# Four-wheel-drive robotic lawn mower

**Who and why**
- For owners of steep, uneven lawns, and schools with grass banks, who buy from a garden-machinery catalogue and have no workshop.
- Small robots slip or hang up on such ground, and mowing it by hand is hard and risky.

**Volume and cost**
- 2,000 machines a year for five years.
- Works cost up to 1,200 euro, tooling share included.

**Mowing**
- Cut at least 220 mm wide; the mower sets its own height from 30 to 55 mm.
- Travel at 25 m/min or more, and climb a 50% grass slope.
- Keep all wheels on the ground with one wheel in a 40 mm hollow.
- Mow for 3.5 hours on a charge, at an average of 70 W.
- Work without a wire laid in the lawn.

**Size and mass**
- At most 750 mm long, 500 mm wide and 400 mm high.
- At most 20 kg, so that one adult can move it.

**Safety and environment**
- IEC 60335-2-107. The blade stops within 2 s when the mower is lifted or the stop control is pressed.
- A 200 N push on the front, 158 mm above ground, does no damage.
- IP44; years of sun, rain and wet clippings.

**Charging base (existing)**
- 29.4 V DC, 2.3 A.
- Two upward-facing sprung contacts, 156 mm between centres, which work at 82 to 92 mm above ground and pass under the mower's nose.

**Service**
- The owner changes the blade, and a dealer the battery, with ordinary hand tools.

---

## What the slope asks for

I plan for 16.5 kg, or 162 N. A 50% slope takes 162 × 0.447 = 72 N, and rolling in grass at 15% of the wheel load another 22 N: 94 N in all. I estimate the centre of mass 134 mm ahead of the rear axle and 150 mm up. The other load cases are 200 N on the nose, a blocked rear wheel at its motor's 15 N m peak, and, as abuse, the whole weight pushing sideways on one front tyre.

## Two halves that roll on each other

On a rigid frame, one wheel hangs over every hollow. Sprung wheels would cure that with four sets of links. I split the mower instead: a rear housing between two large wheels, and a spine that carries cutter and front wheels, joined by a pivot along the direction of travel. It rolls 10° each way; over the front track of 297 mm that takes a height difference of 297 × tan 10° = 52 mm.

The pivot is stainless, 25 mm across with an 18 mm bore for cables, in two flanged polymer bushes. Its axis lies 158 mm up, in line with the nose push, so that the 200 N arrives as thrust: about 0.5 MPa on the bush's collar.

## Steering without tearing the turf

Skid steering needs no steering parts. But dragging the front tyres, with 64 N on them, round the rear axle at a friction of 0.8 takes 0.8 × 64 × 0.34 = 17 N m, or 52 N a side, of the 76 N that each side's motors give at their rating. That leaves half of what the slope takes, and scrapes the grass. I steer the front wheels 90° each way.

Nose down on the slope, a front wheel carries about 45 N. Twisting its 78 mm wide tyre on the spot takes 0.8 × 45 × 19.5 mm = 0.7 N m; the drive gives 2 N m rated and 3 N m peak. A worm gearmotor holds the setting and turns the kingpin through 20 and 54 teeth of module 1. Its slip clutch gives at 1.5 × 54/20 = 4 N m, which is 150 N at the teeth.

Each kingpin runs in two 6002 bearings, 24 mm between centres. The abuse case loads the lower one with 1.16 kN. The kingpin slides down 5 mm when its wheel leaves the ground and opens a switch; the pinion is 13 mm wide so that the 8 mm gear stays in mesh.

## Four driven wheels

The 290 mm rear wheels each have a bought 150:1 planetary gearmotor, rated 8 N m. The 115 mm front wheels have 36:1 hub gearmotors of 1.2 N m. Together they push 2 × 8/0.145 + 2 × 1.2/0.0575 = 152 N, against the 94 N needed. Rear wheels at 200°/s give 30 m/min.

The rear gearmotor brings its own output bearings, as the wheel's middle stands 45.5 mm outside its mounting face. A 14 mm hexagon turns the wheel disc; over 21 mm of length, 15 N m presses about 22 MPa near its corners on the glass-filled polypropylene. Ribs brace the disc, and it is fed at its middle so that it shrinks round.

## Blade and guard go down together

The cutter stands between the axles, where bumps move it least. The ribs of the guard's comb come within about 7 mm of the room that a steering wheel arm needs, so the comb can hardly grow.

The tips of a 250 mm blade would reach the guard's rear edge and leave the comb open there for 82 mm. The tub's floor behind it, 66 mm up, is higher than the blade's edge, so only the tub's length and the rear wheels would keep a foot away. A straight piece of comb closes that edge. It takes 3.5 mm, and the air before it 5.5 mm, which shortens each tip by 9 mm: the blade measures 250 − 2 × 9 = 232 mm.

With a fixed guard, the comb would have to end 14 mm above ground at every setting to protect the lowest one. I hang the guard on the blade motor, so that the comb ends 11 mm below the blade throughout. The blade moves from 65 down to 25 mm.

The motor's cup slides on two 10 mm rods, whose plane lies 42 mm ahead of the blade's axis, in sleeves 40 mm long. A screw lifts it 8 mm beyond the rods. For an estimated 2.4 kg at a friction of 0.45, F = 23.5 + 0.9 × (42 × 23.5 + 8F)/40, so F = 56 N; the drive is rated 100 N. The M8 × 1.25 screw locks itself. One sleeve is a slot, which takes up errors in the rods' spacing.

The blade is a four-armed star of hardened 420 stainless, driven directly by a 130 W motor.

## A bumper for the last centimetres

A floating outer shell would feel knocks all round, but needs one very large tool. I use a front bumper on four posts, with 5 mm of travel against two springs: 17 N at rest, 24 N at the end. They take up about 0.1 J, which stops 16.5 kg only from 0.11 m/s. Four ultrasonic sensors must slow the mower first.

## Materials and tools

A 1.5 mm steel shell weighs 11.8 kg/m², 3 mm of PP-GF30 about 3.4, and moulding gives bosses and seal ridges with it. So tub, chassis, guard, hatch and rear discs are moulded in PP-GF30. Covers in the sun are ASA. Front rims, steering gears and motor cup are PA6-GF30, for stiffness. Most moulded walls are 2 to 3 mm thick, with draft, and side openings need slides or drilling.

The wheel arms are die-cast in A380, then faced and tapped. Kingpins, pivot, rods and screw are turned stainless. Flat plates are laser-cut, which needs no press tools at 2,000 a year. Tyres are moulded natural rubber, keyed to their rims.

The cost aim settles one more thing: arms, rims, discs, tyres and steering plates fit either side, so each needs one tool or program. Only fenders and shoulder bands are handed.

## Power, cables and rain

The base's 29.4 V suits seven lithium-ion cells in series: 25.9 V and 14 Ah, 363 Wh, low in the rear housing. The main board there drives rear wheels and blade; a front board in the nose drives the rest. The stop button drops a relay that cuts every drive without software.

A 7 mm trunk and a 6 mm blade cable pass side by side through the pivot's 15.4 mm liners. Each hub motor's lead runs up its arm and through the kingpin's 9.5 mm bore, which passes its 9 mm plug. There are no hoses.

The satellite receiver sits at the top of the spine, under a plastic cap. Both main seams squeeze a 2.8 mm foam cord to 1.9 mm, under a rim that sheds water. A bellows closes the cutter's opening.

## Building and mending it

The tub gets pivot housing and gearmotors. The spine is built aside with shoes, cutter, steering, board, bumper and covers. The halves join at the pivot, whose circlip is reached from inside the open tub. Main board, hood, fenders, rear wheels and blade follow, and the battery comes last. Four screws free the blade, and four the battery hatch.

## Check against the brief

- **Size:** met; about 636 × 444 × 336 mm, within 750 × 500 × 400 mm.
- **Mass:** met by estimate, 16.5 kg of at most 20 kg; the wheel brakes must fit into the other 3.5 kg.
- **Cut:** met; 232 mm wide for the 220 mm asked, and 25 to 65 mm high for 30 to 55 mm.
- **Speed:** met, 30 m/min against 25 m/min.
- **Slope:** motor force met, 152 N against 94 N, and nose up, with only 25 N on the front pair, the rear pair alone gives 110 N; grip on wet grass to be tested. Standing still on a bank is missed: shorted windings only slow the mower, so it may creep when parked there. All four wheel motors need brakes that springs close when the power goes, which makes them longer and dearer; nose down, the rear pair alone, with 56 N on it, would hold only 0.8 × 56 = 45 N of the 72 N. Still to be worked out are the room between the rear motors, whose ends stand 76 mm apart with cables between them, and the brake's cores in each hub motor's plug, whose eight ways are taken.
- **Hollows:** missed at low cuts. The pivot allows 52 mm, but with a front wheel 40 mm down the comb's edge sinks about 30 mm, so below a cut of about 41 mm it touches level ground first. A 220 mm blade would gain only about 1 mm, so I ask the buyer: is a hollow of 40 × 19/30 = 25 mm enough at the 30 mm cut?
- **Running time:** met at 70 W, 363/70 = 5.2 h, but not shown with the wheel brakes. Holding them open comes on top of the 70 W. Cells of 2.5 Ah would give 259/70 = 3.7 h, fall short once the battery had lost about 5% of its capacity, and leave only 259/3.5 − 70 = 4 W for all four brakes. The 3.5 Ah cells have the same size: 25.9 × 14 = 363 Wh leaves 363/3.5 − 70 = 34 W for brakes and ageing.
- **No wire:** met by satellite positioning; reception under trees to be tested.
- **Blade stop in 2 s:** to be tested.
- **IEC 60335-2-107:** to be tested. The comb surrounds the blade, at the rear too.
- **200 N push:** one post alone would see 200/54 mm² = 3.7 MPa in shear; the mouldings behind it are to be tested.
- **IP44 and sun:** to be tested.
- **Charging base:** met; shoes 156 mm apart, undersides at 87 mm, in the middle of 82 to 92 mm, and the nose 123 mm up.
- **Service:** met, with hexagon keys and a screwdriver.
- **Cost:** not costed; pieces, drives, brakes and the tools' share over 10,000 machines must be added up against 1,200 euro before release. Shared left and right pieces, laser-cut plates, bought drives and the small bumper serve it.
- **Other weak spots:** at the lowest cut the comb clears the ground by only 14 mm, and no bumper covers the sides or rear. Both stay open: if the comb catches in trials on uneven lawns, the lowest setting must rise to the 30 mm asked, which leaves 19 mm; and if the motors' current doesn't show a knock from the side or rear soon enough, bumpers must go there too.

I haven't yet put the wheel brakes into the model that follows, and I won't release it without them.

design.py (build123d, millimetres) builds the pieces and their assembly, and ends with product, the parts list, where each made piece names the folder of its shop programs. Its other words: bodies: what moves as one, the first standing still; joins: how the copies of a body hold; joints: a tree, each at 0 in the pose drawn; stops: copies that meet at the end of a range; couples: gears, screws, belts and cables; followers: pushed along until they touch; rolls: how it runs on the floor; springs: their two ends; cables: drawn only; order: each copy with the way it comes from, and how far; show: about six seconds of the product at work; along: threaded on before the wire is fixed; slings: cloth or cord fast to two bodies; yearly: how many are made in a year; spec: the ratings, loads, sizes and flows of such a product; drives: what moves each axis; tools: tool points with their payload. Part 1 of 4:

FILE: design.py
"""Four-wheel-drive robotic lawn mower. z is up, the front is toward -y, the origin lies on the ground under the rear axle."""
import math

from build123d import *


# ---- Axes
AXLE_Z, WHEEL_X = 145, 188.5
KING_X, KING_Y = 152, -340
FRONT_Z, FRONT_X = 57.5, 148.5
PIVOT_Z, ROLL = 158, 10
BLADE_Y, CUT_Z, LIFT = -186, 65, 40  # cutter and guard stand at the highest cut, and go down together
DROP = 5  # of a front wheel that leaves the ground
BUMP, STOP_Y, STOP_STROKE = 5, -7.5, 4
HINGE_Y, HINGE_Z, LID_OPEN = -46, 279.5, 118
HINGE_SEAT, HINGE_END = 2.9, 36.7  # for 3 mm pins

# ---- Mouldings and their fastenings
SKIN, WALL, RIB, PIN_DRAFT, BOSS_LONG = 2.5, 3, 2, 0.6, 14.5
FLARE, RIM_HIGH = 2.8, 7
LEDGE, RIDGE, RIDGE_HIGH, RIDGE_PLAY, LEAD_IN = 0.6, 1.4, 2.5, 0.7, 0.5
CORD, CORD_GAP, GASKET, GASKET_GAP = 2.8, 1.9, 1.5, 1  # foam, squeezed by a third
BOSS, PILOT, CLEAR = 8.4, 3.5, 4.6  # for 4.2 thread-forming screws
SMALL_BOSS, SMALL_PILOT, SMALL_CLEAR = 6.4, 2.4, 3.2  # for 2.9 thread-forming screws
INSERT_D, INSERT_BOSS, INSERT_DEEP = 6, 11.5, 9  # for M5 inserts
O_GROOVE, BOND = 1.55, 0.2  # depth for 2 mm O-rings; play of a bonded seat
SIDES = (1, -1)


def both(half):
    """A closed outline (x, y, corner radius) from its left half."""
    return [*half, *[(-x, y, r) for x, y, r in reversed(half) if x]]


def oblong(x, y0, y1, r):
    return both([(x, y1, r), (x, y0, r)])


def paired(*spots):
    return [(side * x, y) for x, y in spots for side in SIDES]


def polar(radius, degrees):
    return radius * math.cos(math.radians(degrees)), radius * math.sin(math.radians(degrees))


# ---- Rear housing
REAR_FRONT = -55
REAR_PLAN = both([(133.5, 129, 21), (133.5, REAR_FRONT, 5)])
RECESS_PLAN, RECESS_Z = both([(82, -51.6, 8), (110, -58.6, 1), (110, -70, 1)]), 207
REAR_SEAM, TUB_Z = 184, 66
LUGS, LUG_HIGH = paired((142, -44), (142, 102)), 4
WELL_PLAN, WELL_Z, WELL_HOLE = oblong(73, -30, 108, 5), 116, (-22, 8, 24)
HATCH_PLAN, HATCH_SCREWS = oblong(92, -40, 118, 10), paired((84, -16), (84, 94))
BATTERY, BATTERY_Y, BATTERY_Z, BATTERY_PLUG = (140, 134, 44), 39, 68, (14, 10, 12)
VENT, GROUND_SENSORS = (108, 60), paired((112, 92))
GRIP_PLAN, GRIP_DEEP = oblong(62, 110, 155, 12), 24
RAIN_AT, RAIN_Z, RAIN_HOLE, RAIN_PLINTH = (105, 102), 250, 12, 20
MAIN_BOARD, MAIN_AT, MAIN_HOLES = (200, 92), (0, 72, 129), paired((66, -38), (66, 30))
MAIN_SOCKETS = {"left motor": (48, -38), "right motor": (-48, -38), "blade": (0, -36.5), "trunk": (-25, -38), "battery": (-83, -20), "stop": (-17, 39), "key": (23, 39), "display": (68, -6),
                "left ground": (92, 20), "right ground": (-92, 20), "rain": (80, 38)}
MOTOR_FACE, MOTOR_D, MOTOR_BOLTS = 143, 42, [polar(29.5, a) for a in (45, 135, 225, 315)]
VAULT_R, VAULT_EDGE, VAULT_HALF = 143, 135, 140
CHANNEL_X, CHANNEL_Z, SLOPE_Y, SLOPE = 70, 266, 30, 35
DISPLAY, DISPLAY_DOWN, KEY_AT, SWITCH_D = (96, 62, 9), 48, (48, 4), 22
BAND_PLAN, BAND_HIGH = [(82.5, 105, 1), (82.5, -53, 1), (73, -53, 1), (73, 105, 1)], 3
BAND_SCREWS, BAND_SINK = [(78, -41), (78, 25)], 4.8
LID_R, LID_SKIRT, LID_X, LID_FRONT, LID_REAR = 146, 136, 69, -40, 124
TAB_X0, TAB_X1, TAB_Y = 40, 62, -51
LID_RIBS, TAB_RIBS, CROSS_RIB = (35, 61), (46, 51, 56), -9
CONSOLE_Y, DECK_Z, DECK_X, DECK_REAR, STOP_WELL = -60, 281, 31, 26, 27
CONSOLE_SCREWS = paired((20, -43), (22, 17))
DIMPLE_D, DIMPLE_PITCH, DIMPLE_Y, DIMPLE_ROWS = 1.8, 3.6, -55, (13, 6)
STOP_D, STOP_TOP, PLUNGER_D = 42, 291, 12
FENDER_X0, FENDER_X1, FENDER_R, FENDER_END, FENDER_PAD = 147, 215, 158, 76, 4
FENDER_PLAN = [(FENDER_X1 - 6, 170, 2), (FENDER_X1, 60, 600), (FENDER_X1, -78, 33), (FENDER_X0, -78, 33), (FENDER_X0, 170, 2)]
PAD_PLAN = [(FENDER_X1, 2, 4), (FENDER_X1, -78, 33), (FENDER_X0, -78, 33), (FENDER_X0, -16, 4), (188, -9, 80)]
FENDER_EARS, EAR_X, EAR_THICK = [polar(r, 90 - a) for r, a in ((118, 10), (118, 42), (90, 26))], 147.6, 3.6
FENDER_WEB = [(*polar(r, 90 - a), corner) for r, a, corner in ((141, 0, 0.5), (108, 2, 6), (78, 26, 12), (108, 50, 6), (141, 54, 0.5), (170, 27, 0.5))]

# ---- Wheels
TYRE_R, TYRE_HALF, TREAD_R, SHOULDER_R, STUD_ROWS = 145, 32.5, 140.5, 137, 36
RIM_R, DISH_R, DIMPLE_R = 126, 102, 113
RIM_FLANGE, TYRE_LIP, FRONT_LIP = 131, 6, (41.3, 2.5)  # each tyre is caught sideways both ways
HEX_AF, HUB_SEAT, CAP_SEAT, CAP_WELL, FRONT_WELL, CAP_BRIM = 14, -6, 9, 38, 34, 2
HEX_MOUTH, WHEEL_HOLE, RIM_HOLE = -28, 6.6, 12.2
STRETCH = 0.022  # tyres are drawn as moulded, this much under their seats, and soft caps as much over
FRONT_HALF, FRONT_TREAD, FRONT_RIM, FRONT_ROWS, DOME_Z = 39, 54.5, 39, 14, 51
HUB_D, HUB_FACE, HUB_BOLTS = 56, 27, [polar(12, a) for a in (45, 135, 225, 315)]
STUD_DRAFT, FRONT_DRAFT = 20, 26
KEY_W, KEY_HIGH = 5, 2.5

# ---- Articulation
HOUSING_FACE, HOUSING_FLANGE, HOUSING_LONG, HOUSING_D, HOUSING_RIM = -66, 8.5, 39, 36, 66
HEAD_SINK, WEB_TOP, WEB_TURN = (10.5, 3), 175, -27
HOUSING_BOLTS, PIVOT_BOLTS = paired((24, 11), (24, -11)), paired((19.5, 11.5), (19.5, -11.5))
PIVOT_FACE, PIVOT_FLANGE, PIVOT_D, PIVOT_BORE, PIVOT_SPIGOT, PIVOT_RIM = -86, 8, 25, 18, 24, 56
BUSH_D, BUSH_LONG, BUSH_RIM, BUSH_COLLAR = 28, 15, 35, 1.5  # flanged bush to ISO 3547
ROLL_PIN, ROLL_PIN_R, ROLL_SLOT, SLOT_WIDE = 8, 22.5, 4, 8.5
CIRCLIP = (23.9, 1.3)  # groove of DIN 471, 25

# ---- Spine and wing
NOSE_HALF = [(75, -96, 11), (78, -300, 56), (193, -307, 29), (193, -370, 26), (67.5, -393, 21), (49.5, -412, 15)]
NOSE_PLAN, NOSE_SEAM, FLOOR_Z = both(NOSE_HALF), 176, 138
COVER_ARCH, COVER_EDGE, WING_SEAM, WING_NOTCH = (-198, 235, 1850), 3.5, 5, (188, -337)
TOWERS, TOWER_WELL = paired((60, -116), (60, -268), (100, -372)), 9.4
FRONT_BOARD, FRONT_AT, FRONT_HOLES = (100, 124), (0, -344, 151), paired((44, -50), (44, 56))
FRONT_SOCKETS = {"trunk": (-12, 52), "receiver": (-29, 54), "home": (12, 54), "lift": (28, 54), **{f"sonar {k}": (x, -46) for k, x in enumerate((7, -7, 21, -21), 1)},
                 **{f"{name} {what}": (side * x, y) for name, side in (("left", 1), ("right", -1)) for what, x, y in (("drop", 43, 38), ("hub", 41, 15), ("steering", 42, -10), ("angle", 43, -23), ("shoe", 36, -38))}}
TRIM_PLAN, TRIM_ARCH = both([(63, -106, 26), (59, -369, 36)]), (-154, 260, 990)
TRIM_SCREWS = [*paired((22, -329)), (0, -115)]
BADGE_PLAN, BADGE_HIGH = both([(0, -285, 40), (30, -293, 12), (40, -355, 12), (0, -359, 150)]), 6
TURRET_PLAN, TURRET_Z, TURRET_RIBS, TURRET_PITCH = both([(52, -124, 22), (52, -256, 51)]), 238, 8, 3.6
TURRET_SCREWS, HATCHWAY = paired((40, -139), (40, -204)), oblong(29, -252, -140, 22)
MODULE_PLAN, MODULE_Z, MODULE_ARCH = oblong(60.5, -269, -107, 17), 280, (-156, 316.5, 650)
SIDE_PLATE, SIDE_ARCH, FRONT_PLATE = oblong(64.5, -223, -122, 4), (-166, 303, 600), 22
MODULE_SCREWS, CAP_SCREWS = paired((48, -256), (48, -119)), paired((24, -216), (24, -134))
CAP_FOOT, CAP_CROWN, CAP_ARCH = oblong(53, -259, -110, 19), oblong(39, -223, -120, 15), (-148, 336, 430)
CAP_RIM = both([(58, -100, 5), (49.5, -253.3, 19)])  # no feather edge
CAP_SEAM, SEAM_WIDE, SEAM_DEEP = oblong(36.5, -224, -124, 14), 0.8, 0.5
RECEIVER_Y, RECEIVER_Z, RECEIVER_HOLES = -182, 292, paired((32, -32), (32, 32))
RECEIVER_LEAD, LEAD_HOLE, HAT_D = (0, RECEIVER_Y - 12), 16, 31

# ---- Guard
DOME_FOOT, DOME_FLARE, DOME_LEAN, DOME_TOP = 133, 148, 12, 181
WING_PLAN, WING_Z = [(196, -157, 4), (204, -216, 250), (194, -280, 8), (160, -269, 40), (93, -269, 4), (93, -129, 4)], 148
PLATE_R, COMB_R, COMB_Z, SKIRT_Z, ARCH_Z = 139, 131.5, 54, 72, 97
COMB_RIB, SKIRT_TAIL = (7, 2.8), (191, -143, 88)
COMB_TEETH, SKIRT_ARCHES = 52, [(-247, 22), (-214, 20), (-184, 18)]
VENT_D, VENT_RINGS, VENT_STEP = 5, (91, 99, 107, 115), 4
GUARD_Z, GUARD_REAR, PAN_R, DRAIN_D, DRAINS = FLOOR_Z - 1, REAR_FRONT - 6, 64, 6, [polar(57, 60 * k) for k in range(6)]
ARM_SWEEP = 70.5  # the room that a steering wheel arm needs beside the lowered guard
TRAY_PLAN, TRAY_Z = oblong(31, PIVOT_FACE - 2, -20, 4), 123  # closes the guard under the pivot

# ---- Bumper
BUMPER_HALF = [(196, -372, 3), (196, -452.5, 20), (0, -505, 680)]
BUMPER_PLAN = both([(196, -340, 12), *BUMPER_HALF[1:]])
BUMPER_NOSE, BUMPER_SEAM, BUMPER_TOP, BUMPER_TILT = -481, 195, 214.5, 3.7
BUMPER_Z, APRON_Z, APRON_X = FLOOR_Z + WALL + 0.3, 122.5, 118
SONAR_Z, SONAR_D, CORNER_X, CORNER_D, SLOT, SLOT_X, DIVIDER = 183.5, 16, 167, 22, (96, 21), 19, 16
TONGUE_PLAN = both([(160, -368, 6), (160, -440, 12), (104, -458, 20)])
POSTS, POST_D, POST_PLAY = paired((124, -412), (86, -450)), 9, 0.9  # the play lets a knock on one corner swing it
BUMPER_TOWERS, BUMPER_DRAIN = paired((177, -400), (66, -463)), (7, (0, -467))
SPRING_X, SPRING_Y, SPRING_D, SPRING_WIRE, SPRING_LONG, SPRING_FREE = 36, -417, 12, 1, 30, 42
SPRING_Z, MAGNETS, MAGNET_Z, MAGNET = BUMPER_Z + WALL + SPRING_D / 2, paired((16, -429)), BUMPER_Z + 9.5, (12, 5)
GROMMET_Y, GROMMET_Z, GROMMET_WALL = -413, 167, 3.8
PLUG_SEAT, LEAD_OFF = 3.3, 1.9
SHOE_X, SHOE_W, SHOE_T = 78, 24, 3.04
SHOE_STUDS, SHOE_PAD, STUD_LONG, LUG_REACH = [(0, 0), (0, 18)], 5, 20, 8

# ---- Steering
ARM_TOP, ARM_UNDER, HUB_X, ARM_BACK, ARM_HALF, ARM_LEAD_IN = 135, 121, -46, -66, 20, 0.3
COVER_T, COVER_END, HUB_PILOT = 1.21, 17, (11.8, 2.7)
ARM_FACE = HUB_X - COVER_T
ARM_BOLTS, KING_BOLTS = [polar(12, a) for a in (30, 150, 270)], [polar(14.5, a) for a in (45, 135, 225, 315)]
KING_D, KING_BORE, KING_FLATS, KING_FLANGE, KING_PILOT, KING_TOP = 15, 9.5, 13, 4, 12, 207
KING_CLIP = (12, 1.35)  # groove of DIN 6799, 12
BEARING_Z, BEARING = (144, 168), (15, 32, 9)  # 6002
KNURLS, KING_SEAT, RING_SEAT = (37, 36), 14.97, 31.98  # the greased kingpin slides in the inner rings; the outer seats are N7
PLATE_Z, PLATE_T, PLATE_SCREWS = 177, 3.04, [polar(24, a) for a in (0, 130, 230)]
MODULE, GEAR_TEETH, PINION_TEETH, GEAR_Z, GEAR_FACE, CLIP_Z = 1, 54, 20, 193, 8, 203
PINION_X = -MODULE * (GEAR_TEETH + PINION_TEETH) / 2
GEAR_FOOT, GEAR_SEAT, GEAR_HUB, BACKLASH = PLATE_Z + DROP, GEAR_Z - 4, CLIP_Z - 0.35, 0.12
WORM_SCREWS, ANGLE_AT, SWITCH_AT = [(PINION_X + x, y) for x in (9, -24) for y in (9, -9)], (1, 22.5), (1, -22.5)
PINION_Z = GEAR_Z - DROP  # its teeth stay in mesh as the wheel drops
PINION_HUB, PINION_BORE, PINION_SCREW_Z, SENSOR_HOLES = (14, 7), 6.02, PINION_Z - 3.2, 5
SWITCH_STROKE, HUB_PLUG, PLUG_AT = 1.5, (9, 30), (-44, 0, 220)

# ---- Cutter
BLADE_R, BLADE_T, BLADE_RISE, BLADE_BOLTS = 116, 1.9, 9, [polar(18, a) for a in (45, 135, 225, 315)]
CUP_Z, CUP_R, COLLAR_R = 97, 36.5, 39.2
BLADE_MOTOR, BLADE_SHAFT, BOLT_R = (63, 70), 10, 23
CUP_BOLTS, GUARD_BOLTS = [[polar(BOLT_R, start + 90 * k) for k in range(4)] for start in (0, 45)]
RODS, ROD_D, ROD_Z, ROD_SOCKET = paired((35, -42)), 10, 142.5, 8
SLEEVE_D, SLEEVE_BORE, SLEEVE_SLOT, SLEEVE_LONG = 16.5, 10.1, 1, 40  # the right sleeve is a slot, which takes up the rods' pitch
SLEEVE_Z = ROD_Z + LIFT
CUP_TOP, BRIDGE_Z, BRIDGE_T, PILLARS = SLEEVE_Z + WALL, SLEEVE_Z + SLEEVE_LONG, 3.04, paired((63, -42))
SCREW_Y, SCREW_PITCH, SCREW_HEAD, NUT_Z, NUT_D, NUT_LONG = -50, 1.25, 10, 192, 12, 14
FOOT_Z, FOOT_BUSH, THRUST_T = 150, (6, 8, 8, 12, 1), 0.8  # flanged bush to ISO 3547: bore, outside, length, flange and its thickness
HOME_AT, HOME_Z, HOME_MAGNET = (20, -50), BRIDGE_Z - 4, (8, 3)
SHIELD_Z, SHIELD_R, SHIELD_T, MOTOR_PILOT, MOTOR_SEAL = CUP_Z - WALL, 78, 1.9, 36, 55
SHIELD_HOLES = [*[(5.5, at) for at in GUARD_BOLTS], *[(DRAIN_D, at) for at in DRAINS], (16, (0, 0))]


# ---- Shapes that many pieces use
def lean(length, degrees):
    return length * math.tan(math.radians(degrees))


def contour(corners, inset=0.0, z=0.0):
    """The outline through corners (x, y, radius), moved inward by inset."""
    spots = [Vector(x, y, z) for x, y, _ in corners]
    ahead = spots[1:] + spots[:1]
    sense = math.copysign(1, sum(a.cross(b).Z for a, b in zip(spots, ahead)))
    arcs = []
    for before, spot, after, (_, _, radius) in zip(spots[-1:] + spots, spots, ahead, corners):
        a, b = (spot - before).normalized(), (after - spot).normalized()
        turn = math.atan2(a.cross(b).Z, a.dot(b))
        spot += Vector(-a.Y - b.Y, a.X + b.X) * (sense * inset / (1 + a.dot(b)))
        radius = max(radius - inset * math.copysign(1, turn * sense), 0.3)
        reach, bulge = radius * math.tan(abs(turn) / 2), radius / math.cos(turn / 2) - radius
        arcs.append(Edge.make_three_point_arc(spot - a * reach, spot + (b - a).normalized() * bulge, spot + b * reach))
    return Wire([edge for arc, after in zip(arcs, arcs[1:] + arcs[:1]) for edge in (arc, Edge.make_line(arc @ 1, after @ 0))])


def prism(corners, z0, z1, inset=0.0, draft=0.0):
    """The outline, inset at z0, drawn to z1 and narrowing on the way by the draft."""
    if not draft:
        return Solid.extrude(Face(contour(corners, inset, z0)), (0, 0, z1 - z0))
    return Solid.make_loft([contour(corners, inset, z0), contour(corners, inset + lean(abs(z1 - z0), draft), z1)], ruled=True)


def peg(d, z0, z1, draft=0.0, at=(0, 0)):
    """A round peg or hole, d across at z0, narrowing toward z1 by the draft."""
    plane, long = Plane((*at, z0), (1, 0, 0), (0, 0, z1 - z0)), abs(z1 - z0)
    return Solid.make_cone(d / 2, d / 2 - lean(long, draft), long, plane) if draft else Solid.make_cylinder(d / 2, long, plane)


def socket(d, z0, z1, at=(0, 0)):
    """A moulded seat that grips over its last 3 mm at z1, and opens toward z0."""
    knee = z1 + math.copysign(3, z0 - z1)
    return Pos(*at) * spun([(0, z0), (d / 2 + lean(abs(knee - z0), 1), z0), (d / 2, knee), (d / 2, z1), (0, z1)])


def block(x0, x1, y0, y1, z0, z1):
    return Solid.make_box(abs(x1 - x0), abs(y1 - y0), abs(z1 - z0), Plane((min(x0, x1), min(y0, y1), min(z0, z1))))


def wedge(long, wide, z0, z1, draft, at=(0, 0), turn=0):
    """A rib or stud, long by wide at z0, narrowing toward z1 by the draft."""
    less = lean(abs(z1 - z0), draft)
    low, high = [[(i * (long / 2 - d), j * (wide / 2 - d), z) for i, j in ((1, 1), (-1, 1), (-1, -1), (1, -1))] for z, d in ((z0, 0), (z1, less))]
    sides = [[low[k - 1], low[k], high[k], high[k - 1]] for k in range(4)]
    return Location((*at, 0), (0, 0, turn)) * Solid(Shell([Face(Wire.make_polygon(corners)) for corners in (low, high, *sides)]))


def arch(crown, inset=0.0):
    """What lies under a roof that is curved along y; crown: its highest y, z and its radius."""
    y, z, radius = crown
    roof = Edge.make_three_point_arc(*[(-260, y + dy, z - radius + math.sqrt((radius - inset) ** 2 - dy ** 2)) for dy in (-320, 0, 200)])
    sides = Wire.make_polygon([roof @ 1, (-260, y + 200, 0), (-260, y - 320, 0), roof @ 0], close=False)
    return Solid.extrude(Face(Wire([roof, *sides.edges()])), (520, 0, 0))


def arch_z(crown, y):
    return crown[1] - crown[2] + math.sqrt(crown[2] ** 2 - (y - crown[0]) ** 2)


def softened(solid, radius, spot):
    """The solid, rounded along the rim of the face that lies nearest to spot."""
    face = min(solid.faces(), key=lambda f: f.distance_to(spot))
    return solid.fillet(radius, face.outer_wire().edges()) if radius > 0.4 else solid


def spun(profile):
    """The profile (r, z) or (r, z, corner radius), turned about z."""
    face = Face(Wire.make_polygon([(r, 0, z) for r, z, *_ in profile]))
    for r, z, *radius in profile:
        if radius:
            face = face.fillet_2d(radius[0], [min(face.vertices(), key=lambda v: (Vector(v) - Vector(r, 0, z)).length)])
    return Solid.revolve(face, 360, Axis.Z)


def around(shapes, count, start=0):
    return [Rot(0, 0, start + 360 * k / count) * shape for k in range(count) for shape in shapes]


def twins(shapes):
    return [*shapes, *[shape.mirror(Plane.YZ) for shape in shapes]]


def facing(point, way, across=None):
    """A place whose z points that way."""
    return Plane(point, across or ((0, 1, 0) if abs(way[0]) > 0.9 else (1, 0, 0)), way).location


def seal_ring(place, bore, bolts, deep):
    """A sealed mounting on a wall, whose face lies at place: what is added, and what is then cut away."""
    added = [peg(bore + 8, 0, -deep, -1), *[peg(INSERT_BOSS, 0, -deep, -1, at) for at in bolts]]
    cut = [peg(bore + 0.3, 1, -deep - 5), peg(bore + 5, 1, -O_GROOVE), peg(bore + 1.5, -O_GROOVE, -O_GROOVE - 1, 45), *[peg(INSERT_D, 1, -INSERT_DEEP, 0, at) for at in bolts]]
    return [place * shape for shape in added], [place * shape for shape in cut]


def ridge(plan, seam):
    """What stands on a tub's rim, inside the cover's edge, and presses the sealing cord."""
    return prism(plan, seam, seam + RIDGE_HIGH, LEDGE - RIDGE, 1)


def flare(plan, seam):
    """A cover's thickened rim, which sheds the rain outside the tub's ridge."""
    return Solid.make_loft([contour(plan, inset, seam + z) for inset, z in ((-FLARE, 0), (0.1 - FLARE, RIM_HIGH - 1), (0.5, RIM_HIGH + 0.5))], ruled=True)


def seal_groove(plan, seam):
    """The groove under that rim, which holds the cord above the ridge."""
    roof = seam + RIDGE_HIGH + CORD_GAP
    return prism(plan, seam, roof, LEDGE - RIDGE - RIDGE_PLAY, PIN_DRAFT) - prism(plan, seam, roof, LEDGE + RIDGE_PLAY, -PIN_DRAFT)


ON_AXLE = [facing((side * MOTOR_FACE, 0, AXLE_Z), (side, 0, 0)) for side in SIDES]
ON_TUB = facing((0, HOUSING_FACE, PIVOT_Z), (0, -1, 0))
ON_CHASSIS = facing((0, PIVOT_FACE, PIVOT_Z), (0, 1, 0), (-1, 0, 0))
ON_KINGPINS = [Location((side * KING_X, KING_Y, 0), (0, 0, 90 - 90 * side)) for side in SIDES]
ON_BLADE = Location((0, BLADE_Y, 0))
ON_SLOPE = Location((0, SLOPE_Y, CHANNEL_Z), (-SLOPE, 0, 0))
ON_HINGE = facing((0, HINGE_Y, HINGE_Z), (1, 0, 0))


# ---- Rear housing
def lug_plan(at, half):
    """A round-nosed lug that reaches from inside a side wall to beyond its screw."""
    x, y = at
    return [(x + dx * math.copysign(1, x), y + dy, half - 0.5) for dx, dy in ((half, half), (half, -half), (-14, -half), (-14, half))]


def tub_room():
    return prism(REAR_PLAN, REAR_SEAM + RIDGE_HIGH, TUB_Z + WALL, LEDGE, 1)


def make_rear_tub():
    top, floor = REAR_SEAM, TUB_Z + WALL
    rings = [*[seal_ring(place, MOTOR_D, MOTOR_BOLTS, 10) for place in ON_AXLE], seal_ring(ON_TUB, HOUSING_D, HOUSING_BOLTS, 11)]
    posts = [(MAIN_AT[0] + x, MAIN_AT[1] + y) for x, y in MAIN_HOLES]
    outside = prism(REAR_PLAN, top, TUB_Z, -FLARE, 1.2)
    with BuildPart() as tub:
        add([softened(outside, 6, (0, 0, 0)), ridge(REAR_PLAN, top)])
        add([shape for added, _ in rings for shape in added])
        add([shape for x, y in LUGS for shape in (peg(BOSS, top, top - 17, 1, (x, y)), wedge(8, 3.4, top, top - 16, 1, (x - math.copysign(5, x), y)))])
        add(prism(GRIP_PLAN, top, top - GRIP_DEEP, 0, 1) - (prism(GRIP_PLAN, top - WALL, top - GRIP_DEEP - 1, WALL + 0.8, -1) - outside))  # carrying grip
        add(softened(tub_room(), 3, (0, 0, 0)), mode=Mode.SUBTRACT)
        add(prism(WELL_PLAN, TUB_Z + 1, WELL_Z + WALL, -WALL - 1, 1))  # battery well
        add([peg(SMALL_BOSS, MAIN_AT[2], WELL_Z + 1, -1, at) for at in posts])
        add([peg(BOSS, TUB_Z + 15, TUB_Z + 1, -1, at) for at in HATCH_SCREWS])
        add([wedge(70, RIB + 0.6, TUB_Z + 1, WELL_Z, 0.6, (side * 104, y)) & prism(REAR_PLAN, top, TUB_Z, 0, 0.9) for side in SIDES for y in (-2, 28)])
        add([wedge(RIB, 46, WEB_TOP, TUB_Z + 1, -0.5, (side * 27, -32)) & prism(REAR_PLAN, top, TUB_Z, 0, 0.9) for side in SIDES])  # carry the pivot's moment
        add(prism(WELL_PLAN, TUB_Z - 1, WELL_Z, -1, 1), mode=Mode.SUBTRACT)
        add([shape for _, cut in rings for shape in cut], mode=Mode.SUBTRACT)
        add([peg(PILOT, top, top - 14, PIN_DRAFT, at) for at in LUGS], mode=Mode.SUBTRACT)
        add([peg(PILOT, TUB_Z, TUB_Z + 12.5, PIN_DRAFT, at) for at in HATCH_SCREWS], mode=Mode.SUBTRACT)
        add([peg(SMALL_PILOT, MAIN_AT[2], MAIN_AT[2] - 10, PIN_DRAFT, at) for at in posts], mode=Mode.SUBTRACT)
        add([peg(WELL_HOLE[2], WELL_Z - 1, WELL_Z + 5, 0, WELL_HOLE[:2]), peg(12.3, TUB_Z - 1, floor + 1, 0, VENT), *[peg(CORNER_D, TUB_Z, floor, 0, at) for at in GROUND_SENSORS]], mode=Mode.SUBTRACT)
    return tub.part


def make_battery_hatch():
    top = TUB_Z - CORD_GAP
    with BuildPart() as hatch:
        add(prism(HATCH_PLAN, top, top - WALL, 0, 3))
        add(prism(WELL_PLAN, top, TUB_Z, -6.4, 2))
        add(prism(WELL_PLAN, top, TUB_Z + 1, -4.6, -2), mode=Mode.SUBTRACT)
        add(prism(WELL_PLAN, top, BATTERY_Z + 3, -0.4, 1))
        add(prism(WELL_PLAN, top, BATTERY_Z + 4, 1.4, -1), mode=Mode.SUBTRACT)
        add([wedge(144, RIB, top, BATTERY_Z, 1, (0, BATTERY_Y + y)) for y in (-50, -17, 17, 50)])
        add([peg(BOSS, top, TUB_Z, 2, at) for at in HATCH_SCREWS])
        add([peg(CLEAR, top - 4, TUB_Z + 1, 0, at) for at in HATCH_SCREWS], mode=Mode.SUBTRACT)
    return hatch.part


def vault(inset=0.0):
    """The barrel about the rear axle that the hood follows."""
    roof = Edge.make_three_point_arc(*[(x, 0, AXLE_Z - r + inset) for x, r in ((-VAULT_HALF, VAULT_EDGE), (0, VAULT_R), (VAULT_HALF, VAULT_EDGE))])
    ends = Wire.make_polygon([roof @ 1, (VAULT_HALF, 0, AXLE_Z), (-VAULT_HALF, 0, AXLE_Z), roof @ 0], close=False)
    return Solid.revolve(Face(Wire([roof, *ends.edges()])), 360, Axis((0, 0, AXLE_Z), (1, 0, 0)))


def drum(radius):
    return facing((-250, 0, AXLE_Z), (1, 0, 0), (0, 0, -1)) * peg(2 * radius, 0, 500)


def channel(inset=0.0):
    """The trough between the hood's shoulders: a flat for the console, a slope for the display."""
    floor = block(-100, 100, -100, 200, CHANNEL_Z - inset, 320) + ON_SLOPE * block(-100, 100, -lean(inset, SLOPE / 2), 160, -inset, 100)
    return floor & wedge(2 * (CHANNEL_X + inset), 500, REAR_SEAM, 330, -1)


def vault_z(x, y):
    return AXLE_Z + math.sqrt((VAULT_R - (VAULT_R - VAULT_EDGE) * (x / VAULT_HALF) ** 2) ** 2 - y ** 2)


def hood_body(inset=0.0):
    barrel = (prism(REAR_PLAN, REAR_SEAM - bool(inset), 300, inset, 1) & vault(inset)).solid()
    plinth = peg(RAIN_PLINTH - 2 * inset, RAIN_Z - inset, 205, -1, RAIN_AT)  # of the rain sensor
    return softened(barrel, 0 if inset else 3, (0, 0, 400)) + plinth - channel(inset) - prism(RECESS_PLAN, RECESS_Z - inset, 300, -inset, -1)


BAND_SEATS = [((side * x, y), round(vault_z(x, y) + 1.7, 1)) for side in SIDES for x, y in BAND_SCREWS]


def make_hood():
    seat = REAR_SEAM
    ears = [facing((side * EAR_X, y, AXLE_Z + z), (side, 0, 0)) for side in SIDES for y, z in FENDER_EARS]
    lead = (ON_SLOPE * Pos(0, DISPLAY_DOWN, 0)).position
    with BuildPart() as hood:
        add([hood_body(), flare(REAR_PLAN, seat)])
        add([prism(lug_plan(at, 5.5), seat, seat + LUG_HIGH, 0, 2) for at in LUGS])
        add([place * peg(BOSS, 0, -18, -1) for place in ears])
        add([hood_body(SKIN), seal_groove(REAR_PLAN, seat)], mode=Mode.SUBTRACT)
        add([peg(5, z - 9.5, z, -1, at) & vault(SKIN / 2) for at, z in BAND_SEATS])
        add([peg(1.8, z, z - 8, PIN_DRAFT, at) for at, z in BAND_SEATS], mode=Mode.SUBTRACT)
        add(peg(RAIN_HOLE, RAIN_Z, RAIN_Z - SKIN, 0, RAIN_AT), mode=Mode.SUBTRACT)
        add([place * peg(PILOT, 0, -14, PIN_DRAFT) for place in ears], mode=Mode.SUBTRACT)
        add([peg(CLEAR, seat, seat + LUG_HIGH, 0, at) for at in LUGS], mode=Mode.SUBTRACT)
        add([peg(SMALL_CLEAR, CHANNEL_Z, CHANNEL_Z - 4, 0, at) for at in CONSOLE_SCREWS], mode=Mode.SUBTRACT)
        add([peg(SWITCH_D + 0.3, CHANNEL_Z, CHANNEL_Z - 4, 0, at) for at in ((0, STOP_Y), KEY_AT)], mode=Mode.SUBTRACT)
        add(peg(14, lead.Z + 8, lead.Z - 12, 0, (0, lead.Y)), mode=Mode.SUBTRACT)
    return hood.part


def make_shoulder_band():
    with BuildPart() as band:
        add(prism(BAND_PLAN, 230, 300, -0.4, 0.6) & vault(-BAND_HIGH))
        add(vault(-0.1), mode=Mode.SUBTRACT)
        add([hole for at, z in BAND_SEATS[:2] for hole in (peg(BAND_SINK, z, z + 4, 0, at), peg(2.5, z, z - 4, 0, at))], mode=Mode.SUBTRACT)
    return band.part


def make_right_shoulder_band():
    with BuildPart() as band:
        add(make_shoulder_band())
        mirror(about=Plane.YZ, mode=Mode.REPLACE)
    return band.part


def console_body(inset=0.0):
    back, notch = LID_FRONT - 0.6, TAB_Y - 1.8
    plan = both([(DECK_X, DECK_REAR, 9), (DECK_X, back, 1), (TAB_X0 - 0.4, back, 1), (TAB_X0 - 0.4, notch, 1), (TAB_X1 + 0.4, notch, 1), (TAB_X1 + 0.4, back, 1), (LID_X, back, 1), (LID_X, CONSOLE_Y, 3)])
    knuckle = block(-80, 80, HINGE_Y, 40, DECK_Z - inset, 310) - ON_HINGE * peg(11 - 2 * inset, -90, 90)
    approach = wedge(2 * (STOP_WELL + inset) - 2, 200, DECK_Z - inset, 300, -8)
    return (prism(plan, CHANNEL_Z - bool(inset), 300, inset, 0.6) & drum(LID_R - inset)) - knuckle - approach


def console_moulding():
    with BuildPart() as console:
        add(console_body())
        add(console_body(RIB), mode=Mode.SUBTRACT)
        add(peg(STOP_D + 7, DECK_Z - 1, DECK_Z + 1.2, 10, (0, STOP_Y)))
        add([peg(SMALL_BOSS, CHANNEL_Z, DECK_Z - 1, -1, at) for at in CONSOLE_SCREWS])
        add([peg(SMALL_PILOT, CHANNEL_Z, DECK_Z - 2, PIN_DRAFT, at) for at in CONSOLE_SCREWS], mode=Mode.SUBTRACT)
        add(peg(STOP_D + 1, DECK_Z - 3, DECK_Z + 2, 0, (0, STOP_Y)), mode=Mode.SUBTRACT)
        with Locations((0, DIMPLE_Y + DIMPLE_PITCH * (DIMPLE_ROWS[1] - 1) / 2, DECK_Z)):
            with GridLocations(DIMPLE_PITCH, DIMPLE_PITCH, *DIMPLE_ROWS):
                Cylinder(DIMPLE_D / 2, 2 * SEAM_DEEP, mode=Mode.SUBTRACT)
    return console.part


def make_console():
    with BuildPart() as console:
        add(console_moulding())
        add([ON_HINGE * peg(HINGE_SEAT, side * HINGE_END, side * 72) for side in SIDES], mode=Mode.SUBTRACT)
    return console.part


def lid_body(inset=0.0):
    half = [(LID_X, LID_REAR, 10), (LID_X, LID_FRONT, 1), (TAB_X1, LID_FRONT, 1), (TAB_X1, TAB_Y, 1), (TAB_X0, TAB_Y, 1), (TAB_X0, LID_FRONT, 1), (STOP_WELL, LID_FRONT, 1), (STOP_WELL, STOP_Y + STOP_WELL, STOP_WELL - 1)]
    return prism(both(half), 190, 300, inset - 0.9, 0.6) & drum(LID_R - inset)


def lid_underside():
    """What lies below the lid's rim."""
    return drum(LID_SKIRT) + block(-DECK_X - 1, DECK_X + 1, -60, DECK_REAR + 1, 250, DECK_Z + 0.4) + ON_SLOPE * block(-90, 90, 60, 200, -60, 0.5)


def make_display_lid():
    rib = spun([(LID_SKIRT, -0.6), (LID_R - 1, -0.8), (LID_R - 1, 0.8), (LID_SKIRT, 0.6)])
    webs = [Location((side * x, CROSS_RIB, 281), (12, 0, 0)) * wedge(1.2, 100, 0, 14, -0.6) & block(-LID_X, LID_X, TAB_Y, CROSS_RIB, 260, 300) for side in SIDES for x in TAB_RIBS]
    webs += [wedge(LID_RIBS[1] - LID_RIBS[0], 1.2, 281.2, 300, -0.5, at) for at in paired((sum(LID_RIBS) / 2, CROSS_RIB))]
    with BuildPart() as lid:
        add(lid_body())
        add([lid_body(RIB), lid_underside()], mode=Mode.SUBTRACT)
        add([(wedge(RIB, 12, 200, 260, -0.5, at) & drum(LID_R - 1)) - ON_SLOPE * block(-90, 90, 0, 200, -60, 0) for at in paired((56, 108))])  # feet
        add([facing((side * x, 0, AXLE_Z), (1, 0, 0)) * rib & wedge(200, 144, 300, 200, 1, (0, 32.6)) for side in SIDES for x in LID_RIBS])
        add([web & lid_body(RIB / 2) for web in webs])  # carry a hand's push against the hinge's stop
        add([ON_HINGE * peg(3.2, side * 38, side * 64) for side in SIDES], mode=Mode.SUBTRACT)
    return lid.part


def make_stop_cap():
    r = STOP_D / 2
    with BuildPart() as cap:
        add(spun([(0, 0), (12, -0.2, 100), (r - 0.3, -1, 2.5), (r, -10), (r - 1.8, -10), (r - 2, -2.6), (PLUNGER_D / 2 + 1.6, -2.2), (PLUNGER_D / 2 + 1.4, -10), (PLUNGER_D / 2 + 0.18, -10), (PLUNGER_D / 2 + 0.1, -5.2), (PLUNGER_D / 2 + 0.1, -2.2), (0, -2.2)]))
    return cap.part


def fender_roll(radius, crown=2.0):
    """A crowned barrel about the rear axle, as wide as a fender."""
    x0, x1 = FENDER_X0 - 4, FENDER_X1 + 4
    roof = Edge.make_three_point_arc((x0, 0, AXLE_Z - radius - 1), ((x0 + x1) / 2, 0, AXLE_Z - radius - crown), (x1, 0, AXLE_Z - radius + 2.5))
    ends = Wire.make_polygon([roof @ 1, (x1, 0, AXLE_Z), (x0, 0, AXLE_Z), roof @ 0], close=False)
    return Solid.revolve(Face(Wire([roof, *ends.edges()])), 360, Axis((0, 0, AXLE_Z), (1, 0, 0)))


def fender_sector(start, end):
    """What lies between two angles behind the top of the wheel."""
    return Solid.revolve(Face(Wire.make_polygon([(100, 0, AXLE_Z), (260, 0, AXLE_Z), (260, 0, 400), (100, 0, 400)])).rotate(Axis((0, 0, AXLE_Z), (1, 0, 0)), -end), end - start, Axis((0, 0, AXLE_Z), (1, 0, 0)))


def fender_pad(inset=0.0):
    pad = (prism(PAD_PLAN, 262, 320, inset - 0.5, 2) & fender_roll(FENDER_R + FENDER_PAD - inset, 3)).solid()
    return softened(pad, 0 if inset else 2, (185, -30, 400))


def make_left_fender():
    under, middle = FENDER_R - WALL, EAR_X + EAR_THICK / 2
    on_axle = facing((middle, 0, AXLE_Z), (1, 0, 0))
    with BuildPart() as fender:
        add(prism(FENDER_PLAN, 170, 320, -1.6, 0.7) & fender_roll(FENDER_R) & fender_sector(-20, FENDER_END) & block(0, 300, -33, 200, 0, 400))
        add(fender_pad())
        add([fender_roll(under), fender_pad(WALL)], mode=Mode.SUBTRACT)
        add([on_axle * spun([(139, -edge), (under + 2.5, -2.1), (under + 2.5, 2.1), (139, edge)]) & fender_sector(*turns) for edge, turns in ((EAR_THICK / 2, (-2, 55)), (1.3, (55, FENDER_END)))])
        add(on_axle * prism(FENDER_WEB, -EAR_THICK / 2, EAR_THICK / 2) & drum(141))
        add([on_axle * peg(CLEAR, -3, 3, 0, at) for at in FENDER_EARS], mode=Mode.SUBTRACT)
    return fender.part


def make_right_fender():
    with BuildPart() as fender:
        add(make_left_fender())
        mirror(about=Plane.YZ, mode=Mode.REPLACE)
    return fender.part


# ---- Wheels: z runs outward along the axle from the middle of the tread
def rim_keys(radius, z0, z1, count):
    return around([wedge(2 * KEY_HIGH, KEY_W - 0.2, z0, z1, 0.5, (radius, 0))], count)


def cap_lead_in(well, z):
    return peg(well + 1.6, z, z - 1.2, 45)


def disc_section(inset=0.0):
    """The outboard face of the rear wheel disc, or a face that much further in."""
    well, face = CAP_WELL / 2, TYRE_HALF - 0.5
    return [(0, HUB_SEAT + WALL - inset), (well - 0.3 + inset, HUB_SEAT + WALL - inset), (well + inset, CAP_SEAT - inset), (well + 4 + inset, CAP_SEAT - inset), (86 + inset * 0.7, 1.5 - inset, 6 + inset), (90 + inset, 9 - inset * 0.5), (93 + inset * 0.8, 11 - inset * 0.6),
            (DISH_R - 3.5 + inset, 26 - inset * 0.4), (DISH_R + inset * 0.6, face - inset), (RIM_R - inset, face - inset)]


def disc_room(inset):
    return spun([*disc_section(inset), (RIM_R + 1 - inset, -TYRE_HALF - 1), (0, -TYRE_HALF - 1)])


def rear_disc_moulding():
    back = WALL + TYRE_LIP - TYRE_HALF
    with BuildPart() as disc:
        add(spun([*disc_section(), (RIM_R + 1, back), (RIM_FLANGE - 0.1, back), (RIM_FLANGE, back - WALL), (0, back - WALL)]))
        add(rim_keys(RIM_R + 0.9, back - 1, 24, 12))
        add(disc_room(WALL), mode=Mode.SUBTRACT)
        add(peg(22, HEX_MOUTH, HUB_SEAT + 1, -0.6))
        add(around([wedge(116, 1.6, -22, 32, -0.5, (67.5, 0)) & disc_room(WALL / 2)], 8, 22.5))  # ribs
        with BuildSketch(Plane.XY.offset(HUB_SEAT)):
            RegularPolygon(HEX_AF / 2 + 0.1, 6, major_radius=False)
        extrude(amount=-24, mode=Mode.SUBTRACT)
        with BuildSketch(Plane.XY.offset(HEX_MOUTH)):
            RegularPolygon(HEX_AF / 2 + 0.9, 6, major_radius=False)
        extrude(amount=0.8, taper=45, mode=Mode.SUBTRACT)
        add(cap_lead_in(CAP_WELL, CAP_SEAT), mode=Mode.SUBTRACT)
        add(around([peg(5, TYRE_HALF, TYRE_HALF - 1.7, 5, (DIMPLE_R, 0))], 8), mode=Mode.SUBTRACT)
    return disc.part


def make_rear_disc():
    with BuildPart() as disc:
        add(rear_disc_moulding())
        add(peg(WHEEL_HOLE, HUB_SEAT - 1, 0), mode=Mode.SUBTRACT)
    return disc.part


def stud(radius, z, tilt, along, across, high, draft):
    """A tread block whose tip lies at radius and z, leaning outward by tilt."""
    return Location((radius, 0, z), (0, 90 - tilt, 0)) * wedge(across, along, 0, -high, -draft)


def make_rear_tyre():
    lip, pitch, bore = TYRE_LIP - TYRE_HALF, 360 / STUD_ROWS, RIM_R * (1 - STRETCH)
    rebate = [(RIM_FLANGE + 0.3, -TYRE_HALF), (RIM_FLANGE + 0.3, lip + WALL), (bore + 1, lip + WALL)]  # takes the rim's flange
    with BuildPart() as tyre:
        add(spun([(bore, TYRE_HALF - 1.5), (RIM_R + 2, TYRE_HALF), (SHOULDER_R, TYRE_HALF, 4), (TREAD_R + 0.6, 0, 140), (SHOULDER_R, -TYRE_HALF, 2.5), *rebate]))
        add(around([wedge(13.4, KEY_W, -TYRE_HALF, 27, 0.5, (RIM_R + 0.5, 0))], 2 * STUD_ROWS), mode=Mode.SUBTRACT)  # cells
        add(around([block(RIM_R + 1.5, RIM_FLANGE + 1, -2.8, 2.8, -TYRE_HALF, lip - 0.2)], STUD_ROWS // 3, 5 * pitch / 4))  # tabs that hook behind the flange
        add(around([stud(TYRE_R - 0.1, 0, 0, 7.5, 8, 6, STUD_DRAFT), *[stud(TYRE_R - 3.4, side * 27, side * 10, 5, 5.5, 6, STUD_DRAFT) for side in SIDES], block(130, 136, -3.5, 3.5, 30, TYRE_HALF + 0.8)], STUD_ROWS))
        add(around([stud(TYRE_R - 0.9, side * 14.5, side * 6, 5.5, 6.5, 6, STUD_DRAFT) for side in SIDES], STUD_ROWS, pitch / 2))
        add(around([stud(TYRE_R + 1, 0, 0, 5, 5, 2.1, -STUD_DRAFT)], STUD_ROWS), mode=Mode.SUBTRACT)
        add(around([stud(TYRE_R + 1, side * 17, 0, 4, 10, 3.2, -FRONT_DRAFT) for side in SIDES], STUD_ROWS, pitch / 2), mode=Mode.SUBTRACT)
    return tyre.part


def hub_cap(well):
    r, plug = well / 2 + CAP_BRIM, well / 2 * (1 + STRETCH)
    with BuildPart() as cap:
        add(spun([(0, 3.6), (9, 3.5, 50), (r - 0.2, 1.6, 1), (r, 0), (plug, 0), (plug - 0.1, -5.5), (plug - 0.9, -7), (plug - 1.9, -7), (plug - 2, 0), (9, 1.5, 48), (0, 1.6)]))
    return cap.part


def make_wheel_cap():
    return hub_cap(CAP_WELL)


def make_front_cap():
    return hub_cap(FRONT_WELL)


def make_front_tyre():
    pitch, bore, step = 360 / FRONT_ROWS, FRONT_RIM * (1 - STRETCH), 1.5 + FRONT_LIP[1] - FRONT_HALF
    rebate = [(FRONT_LIP[0] + 0.4, -FRONT_HALF), (FRONT_LIP[0] + 0.3, step), (bore - 0.7, step)]
    with BuildPart() as tyre:
        add(spun([(bore, FRONT_HALF), (FRONT_TREAD - 4.5, FRONT_HALF, 7), (FRONT_TREAD + 1, 0, 90), (FRONT_TREAD - 4.5, -FRONT_HALF, 7), *rebate]))
        add(around([wedge(8, KEY_W, FRONT_HALF + 1, -33, 0.5, (FRONT_RIM - 0.7, 0))], 24), mode=Mode.SUBTRACT)  # cells
        add(around([Rot(0, 0, side * 2) * stud(FRONT_Z - 0.4, side * 5.5, 0, 7, 11.5, 5, FRONT_DRAFT) for side in SIDES], FRONT_ROWS))
        add(around([stud(FRONT_Z - 2.2, side * 21, side * 8, 7, 10, 5, FRONT_DRAFT) for side in SIDES], FRONT_ROWS, pitch / 2))
        add(around([stud(FRONT_Z - 5, side * 34, side * 28, 7, 7, 4, FRONT_DRAFT) for side in SIDES], FRONT_ROWS))
    return tyre.part


def front_rim_room(inset):
    well = FRONT_WELL / 2
    return spun([(0, HUB_FACE + WALL - inset), (well - 0.4 + inset, HUB_FACE + WALL - inset), (well + inset, DOME_Z - inset), (well + 3, DOME_Z - inset), (FRONT_RIM - 0.2 - inset, FRONT_HALF + 5.5 - inset), (FRONT_RIM + 0.5 - inset, -FRONT_HALF - 1), (0, -FRONT_HALF - 1)])


def front_rim_moulding():
    well, back = FRONT_WELL / 2, 1.5 - FRONT_HALF
    lip = [(FRONT_RIM - 0.7, back + FRONT_LIP[1]), (FRONT_LIP[0], back + FRONT_LIP[1]), (FRONT_LIP[0], back + 1), (FRONT_LIP[0] - 1, back)]
    with BuildPart() as rim:
        add(spun([(0, HUB_FACE + WALL), (well - 0.4, HUB_FACE + WALL), (well, DOME_Z), (well + 2.5, DOME_Z), (32, DOME_Z - 2.5, 40), (FRONT_RIM + 3.4, FRONT_HALF + 3.5, 2), (FRONT_RIM + 3.5, FRONT_HALF), (FRONT_RIM, FRONT_HALF), *lip, (0, back)]))
        add(rim_keys(FRONT_RIM - 0.5, FRONT_HALF + 1, -26, 4))
        add(front_rim_room(WALL), mode=Mode.SUBTRACT)
        add(around([wedge(8, 1.6, back + 1, DOME_Z, -0.5, (HUB_D / 2 + 5.2, 0)) & front_rim_room(WALL / 2)], 6, 30))
        add([cap_lead_in(FRONT_WELL, DOME_Z), *[peg(4.5, HUB_FACE, HUB_FACE + WALL, 0, at) for at in HUB_BOLTS]], mode=Mode.SUBTRACT)
    return rim.part


def make_front_rim():
    with BuildPart() as rim:
        add(front_rim_moulding())
        add(peg(RIM_HOLE, HUB_FACE, HUB_FACE + WALL), mode=Mode.SUBTRACT)
    return rim.part


# ---- Spine and wing
def tower(at, z0, z1, inset=0.0):
    """A hollow screw tower that opens through a floor: its outside, or a face that much further in."""
    return peg(TOWER_WELL + 2 * (SKIN - inset), z1 - inset * 1.2, z0 - bool(inset), -1, at)


def tower_z(at):
    """Where a tower of the chassis meets the boss of the wing cover."""
    return round(arch_z(COVER_ARCH, at[1]) - SKIN - BOSS_LONG, 1)


def kingpin_seat():
    """The bore in a wing tip: a recess for the flanges, then two bands that grip the knurls of the bearing sleeve."""
    (low, wide), (high, narrow) = (BEARING_Z[0], KNURLS[0] / 2 - 0.05), (BEARING_Z[1], KNURLS[1] / 2 - 0.05)
    return spun([(0, FLOOR_Z - 1), (20.7, FLOOR_Z - 1), (20.5, low), (wide + 0.5, low), (wide, low + 1), (wide, low + BEARING[2]), (narrow + 0.2, high - 1), (narrow, high), (narrow, PLATE_Z), (0, PLATE_Z)])


SHOES = [Location((side * SHOE_X, -380, FLOOR_Z)) for side in SIDES]
PILLAR_SPOTS, PILLAR_Z = [(x, BLADE_Y + y) for x, y in PILLARS], BRIDGE_Z - BOSS_LONG


def chassis_room():
    return prism(NOSE_PLAN, NOSE_SEAM + RIDGE_HIGH, FLOOR_Z + WALL, LEDGE, 0.6)


def web(a, b, top):
    """A rib on the chassis's floor between two spots."""
    a, b = Vector(a), Vector(b)
    return wedge((b - a).length, RIB - 0.2, top, FLOOR_Z + 1, -0.5, tuple((a + b) / 2)[:2], math.degrees(math.atan2(b.Y - a.Y, b.X - a.X)))

def make_chassis():
    top, floor = NOSE_SEAM, FLOOR_Z + WALL
    ring, ring_holes = seal_ring(ON_CHASSIS, PIVOT_SPIGOT, PIVOT_BOLTS, 11)
    posts = [(FRONT_AT[0] + x, FRONT_AT[1] + y) for x, y in FRONT_HOLES]
    rods, foot, pillar = [(x, BLADE_Y + y) for x, y in RODS], (0, BLADE_Y + SCREW_Y), PILLAR_SPOTS[0]
    towers = [*[(at, tower_z(at)) for at in TOWERS], *[(at, PILLAR_Z) for at in PILLAR_SPOTS]]
    webs = [wedge(100, RIB + 0.2, WEB_TOP, FLOOR_Z + 1, -0.6, TOWERS[0], WEB_TURN), web(pillar, (pillar[0] + 20, pillar[1]), WEB_TOP)]
    with BuildPart() as chassis:
        add([prism(NOSE_PLAN, top, FLOOR_Z, -FLARE, 1), ridge(NOSE_PLAN, top)])
        add(ring)
        add(prism(TONGUE_PLAN, floor, FLOOR_Z, 0, 2))  # carries the bumper
        add(prism(NOSE_PLAN, top, FLOOR_Z + 1, -FLARE, -0.55) & prism(TONGUE_PLAN, FLOOR_Z + 1, top, 0.2, 0.6))
        add([peg(POST_D, BUMPER_Z + WALL + 0.3, FLOOR_Z + 1, 0, at) for at in POSTS])
        add([peg(BOSS, FLOOR_Z + 1, FLOOR_Z - 9, 1, at) for at in POSTS])
        add([wedge(RIB, 6, floor - 1, floor + 18, 0.5, (side * SPRING_X + dx, SPRING_Y + 0.5)) for side in SIDES for dx in (-7.5, 7.5)])
        add([wedge(RIB, 5, floor - 1, floor + 18, 0.5, (side * SPRING_X + dx, SPRING_Y + 2.4)) for side in SIDES for dx in (-3, 3)])
        add(chassis_room(), mode=Mode.SUBTRACT)
        add([tower(at, FLOOR_Z, z) for at, z in towers])
        add([peg(BOSS, BRIDGE_Z, PILLAR_Z - 1, -1, at) for at in PILLAR_SPOTS])
        add([place * spun([(0, FLOOR_Z + 1), (23.5, FLOOR_Z + 1), (23.3, BEARING_Z[0] + 3), (21.6, BEARING_Z[0] + 3), (21.2, PLATE_Z), (0, PLATE_Z)]) for place in ON_KINGPINS])
        add([place * peg(BOSS - 1, PLATE_Z, FLOOR_Z + 1, -0.5, at) for place in ON_KINGPINS for at in PLATE_SCREWS])
        add([peg(SMALL_BOSS, FRONT_AT[2], FLOOR_Z + 1, -1, at) for at in posts])
        add([peg(ROD_D + 5.5, FLOOR_Z + 1, z, 2, at) for at in rods for z in (ROD_Z, ROD_Z - ROD_SOCKET - WALL)])
        add([peg(FOOT_BUSH[1] + 5, FOOT_Z, FLOOR_Z + 1, -1, foot), *[place * peg(13, SHOE_PAD, 1, -2, at) for place in SHOES for at in SHOE_STUDS]])
        add([ON_BLADE * peg(2 * (COLLAR_R + WALL), FLOOR_Z + 1, FLOOR_Z - 8, 1)])
        add([wedge(150, RIB, FLOOR_Z + 1, floor + 6, 1, (0, y)) for y in (-134, -254)])
        add(twins([rib & prism(NOSE_PLAN, top, FLOOR_Z, 0) for rib in webs]))  # carry the moments of pivot and cutter to the side walls
        add(twins([web(pillar, TOWERS[2], PILLAR_Z - 6)]))
        add([tower(at, FLOOR_Z, z, SKIN) for at, z in towers], mode=Mode.SUBTRACT)
        add([peg(CLEAR, tower_z(at), tower_z(at) - 5, 0, at) for at in TOWERS], mode=Mode.SUBTRACT)
        add([peg(PILOT, BRIDGE_Z, PILLAR_Z, PIN_DRAFT, at) for at in PILLAR_SPOTS], mode=Mode.SUBTRACT)
        add([place * kingpin_seat() for place in ON_KINGPINS], mode=Mode.SUBTRACT)
        add([place * hole for place in ON_KINGPINS for at in PLATE_SCREWS for hole in (peg(2.9, PLATE_Z, PLATE_Z - 14, PIN_DRAFT, at), peg(4, FLOOR_Z, PLATE_Z - 16, 1, at))], mode=Mode.SUBTRACT)
        add([peg(SMALL_PILOT, FRONT_AT[2], floor, PIN_DRAFT, at) for at in posts], mode=Mode.SUBTRACT)
        add([peg(PILOT, floor + 5, FLOOR_Z - 7, PIN_DRAFT, at) for at in POSTS], mode=Mode.SUBTRACT)
        add([*[socket(ROD_D + 0.1, ROD_Z, ROD_Z - ROD_SOCKET - 0.5, at) for at in rods], peg(FOOT_BUSH[1], FOOT_Z, floor, 0, foot)], mode=Mode.SUBTRACT)
        add([place * hole for place in SHOES for at in SHOE_STUDS for hole in (peg(4.3, 0, SHOE_PAD, 0, at), peg(9, 0, O_GROOVE, 0, at))], mode=Mode.SUBTRACT)
        add([ON_BLADE * peg(2 * COLLAR_R, FLOOR_Z - 8, floor + 1, -1), *ring_holes], mode=Mode.SUBTRACT)
        add(facing((0, GROMMET_Y, GROMMET_Z), (0, -1, 0)) * peg(12, -5, 5), mode=Mode.SUBTRACT)
    return chassis.part


def cover_body(inset=0.0):
    shell = (prism(NOSE_PLAN, NOSE_SEAM - bool(inset), 250, inset, 1) & arch(COVER_ARCH, inset)).solid()
    return softened(shell, COVER_EDGE - inset, (0, -300, 400)) + prism(TURRET_PLAN, TURRET_Z - inset, 222, inset - 1, -3)


def make_wing_cover():
    seats = [(at, arch_z(COVER_ARCH, at[1])) for at in TRIM_SCREWS]
    with BuildPart() as cover:
        add([cover_body(), flare(NOSE_PLAN, NOSE_SEAM)])
        add([cover_body(SKIN), seal_groove(NOSE_PLAN, NOSE_SEAM)], mode=Mode.SUBTRACT)
        add([peg(BOSS - 0.4, tower_z(at), arch_z(COVER_ARCH, at[1]) - 1.5, -0.5, at) for at in TOWERS])
        add([peg(SMALL_BOSS + 1, z - 3.5, z + 1, 2, at) for at, z in seats])
        add([peg(PILOT, tower_z(at), tower_z(at) + BOSS_LONG, PIN_DRAFT, at) for at in TOWERS], mode=Mode.SUBTRACT)
        add([peg(SMALL_CLEAR, z - 4, z + 2, 0, at) for at, z in seats], mode=Mode.SUBTRACT)
        add([prism(HATCHWAY, TURRET_Z - 4, TURRET_Z + 1), *[peg(CLEAR, TURRET_Z - 4, TURRET_Z, 0, at) for at in TURRET_SCREWS]], mode=Mode.SUBTRACT)
        seam = prism(NOSE_PLAN, 200, 250, WING_SEAM) - prism(NOSE_PLAN, 200, 250, WING_SEAM + SEAM_WIDE) + [wedge(2.5, 6, 200, 250, 0, at) for at in paired((WING_NOTCH[0] - 1.5, WING_NOTCH[1]))]
        add(seam - arch(COVER_ARCH, SEAM_DEEP), mode=Mode.SUBTRACT)
    return cover.part


def trim_body(inset=0.0):
    shell = (prism(TRIM_PLAN, 220 - bool(inset), 266, inset - 1, 5) & arch(TRIM_ARCH, inset)).solid()
    plinth = (prism(BADGE_PLAN, 230, 268, inset - 2, 8) & arch(TRIM_ARCH, inset - BADGE_HIGH)).solid()
    return softened(shell, 3 - inset, (0, -200, 400)) + softened(plinth, 0 if inset else 1.5, (0, -330, 400))


def make_nose_trim():
    seats = [(at, arch_z(COVER_ARCH, at[1]) + 1) for at in TRIM_SCREWS]
    with BuildPart() as trim:
        add(trim_body())
        add([trim_body(SKIN), arch(COVER_ARCH, -0.2)], mode=Mode.SUBTRACT)
        add([peg(SMALL_BOSS, z, 270, -0.5, at) & trim_body(SKIN / 2) for at, z in seats])
        add([peg(SMALL_PILOT, z, z + (16 if at[0] else 20), PIN_DRAFT, at) for at, z in seats], mode=Mode.SUBTRACT)
        add(prism(TURRET_PLAN, TURRET_Z + 3, 268, 1.2), mode=Mode.SUBTRACT)
    return trim.part


def make_badge_plate():
    with BuildPart() as badge:
        add(prism(BADGE_PLAN, 236, 268, 4.5) & arch(TRIM_ARCH, -BADGE_HIGH - 1.6))
        add(arch(TRIM_ARCH, -BADGE_HIGH - 0.1), mode=Mode.SUBTRACT)
    return badge.part


def module_floor(z0, z1, inset):
    return prism(MODULE_PLAN, z0, z1, inset) + prism(SIDE_PLATE, z0, z1, inset)


def turret_room(inset):
    return prism(TURRET_PLAN, TURRET_Z - 1, MODULE_Z + SKIN - inset, 1.4 + inset, 0.6)


def turret_hat(inset=0.0):
    """The dome in the turret's floor that the lift motor stands in."""
    return ON_BLADE * peg(HAT_D - 1.8 * inset, RECEIVER_Z - inset, MODULE_Z + 1 - 2 * bool(inset), -1, (0, SCREW_Y))


def turret_flanks():
    """What lies under the turret's flange, which rises a little toward each side."""
    rise = MODULE_Z + lean(100, PIN_DRAFT)
    return Solid.extrude(Face(Wire.make_polygon([(x, -300, z) for x, z in ((-100, TURRET_Z), (100, TURRET_Z), (100, rise), (0, MODULE_Z), (-100, rise))])), (0, 220, 0))
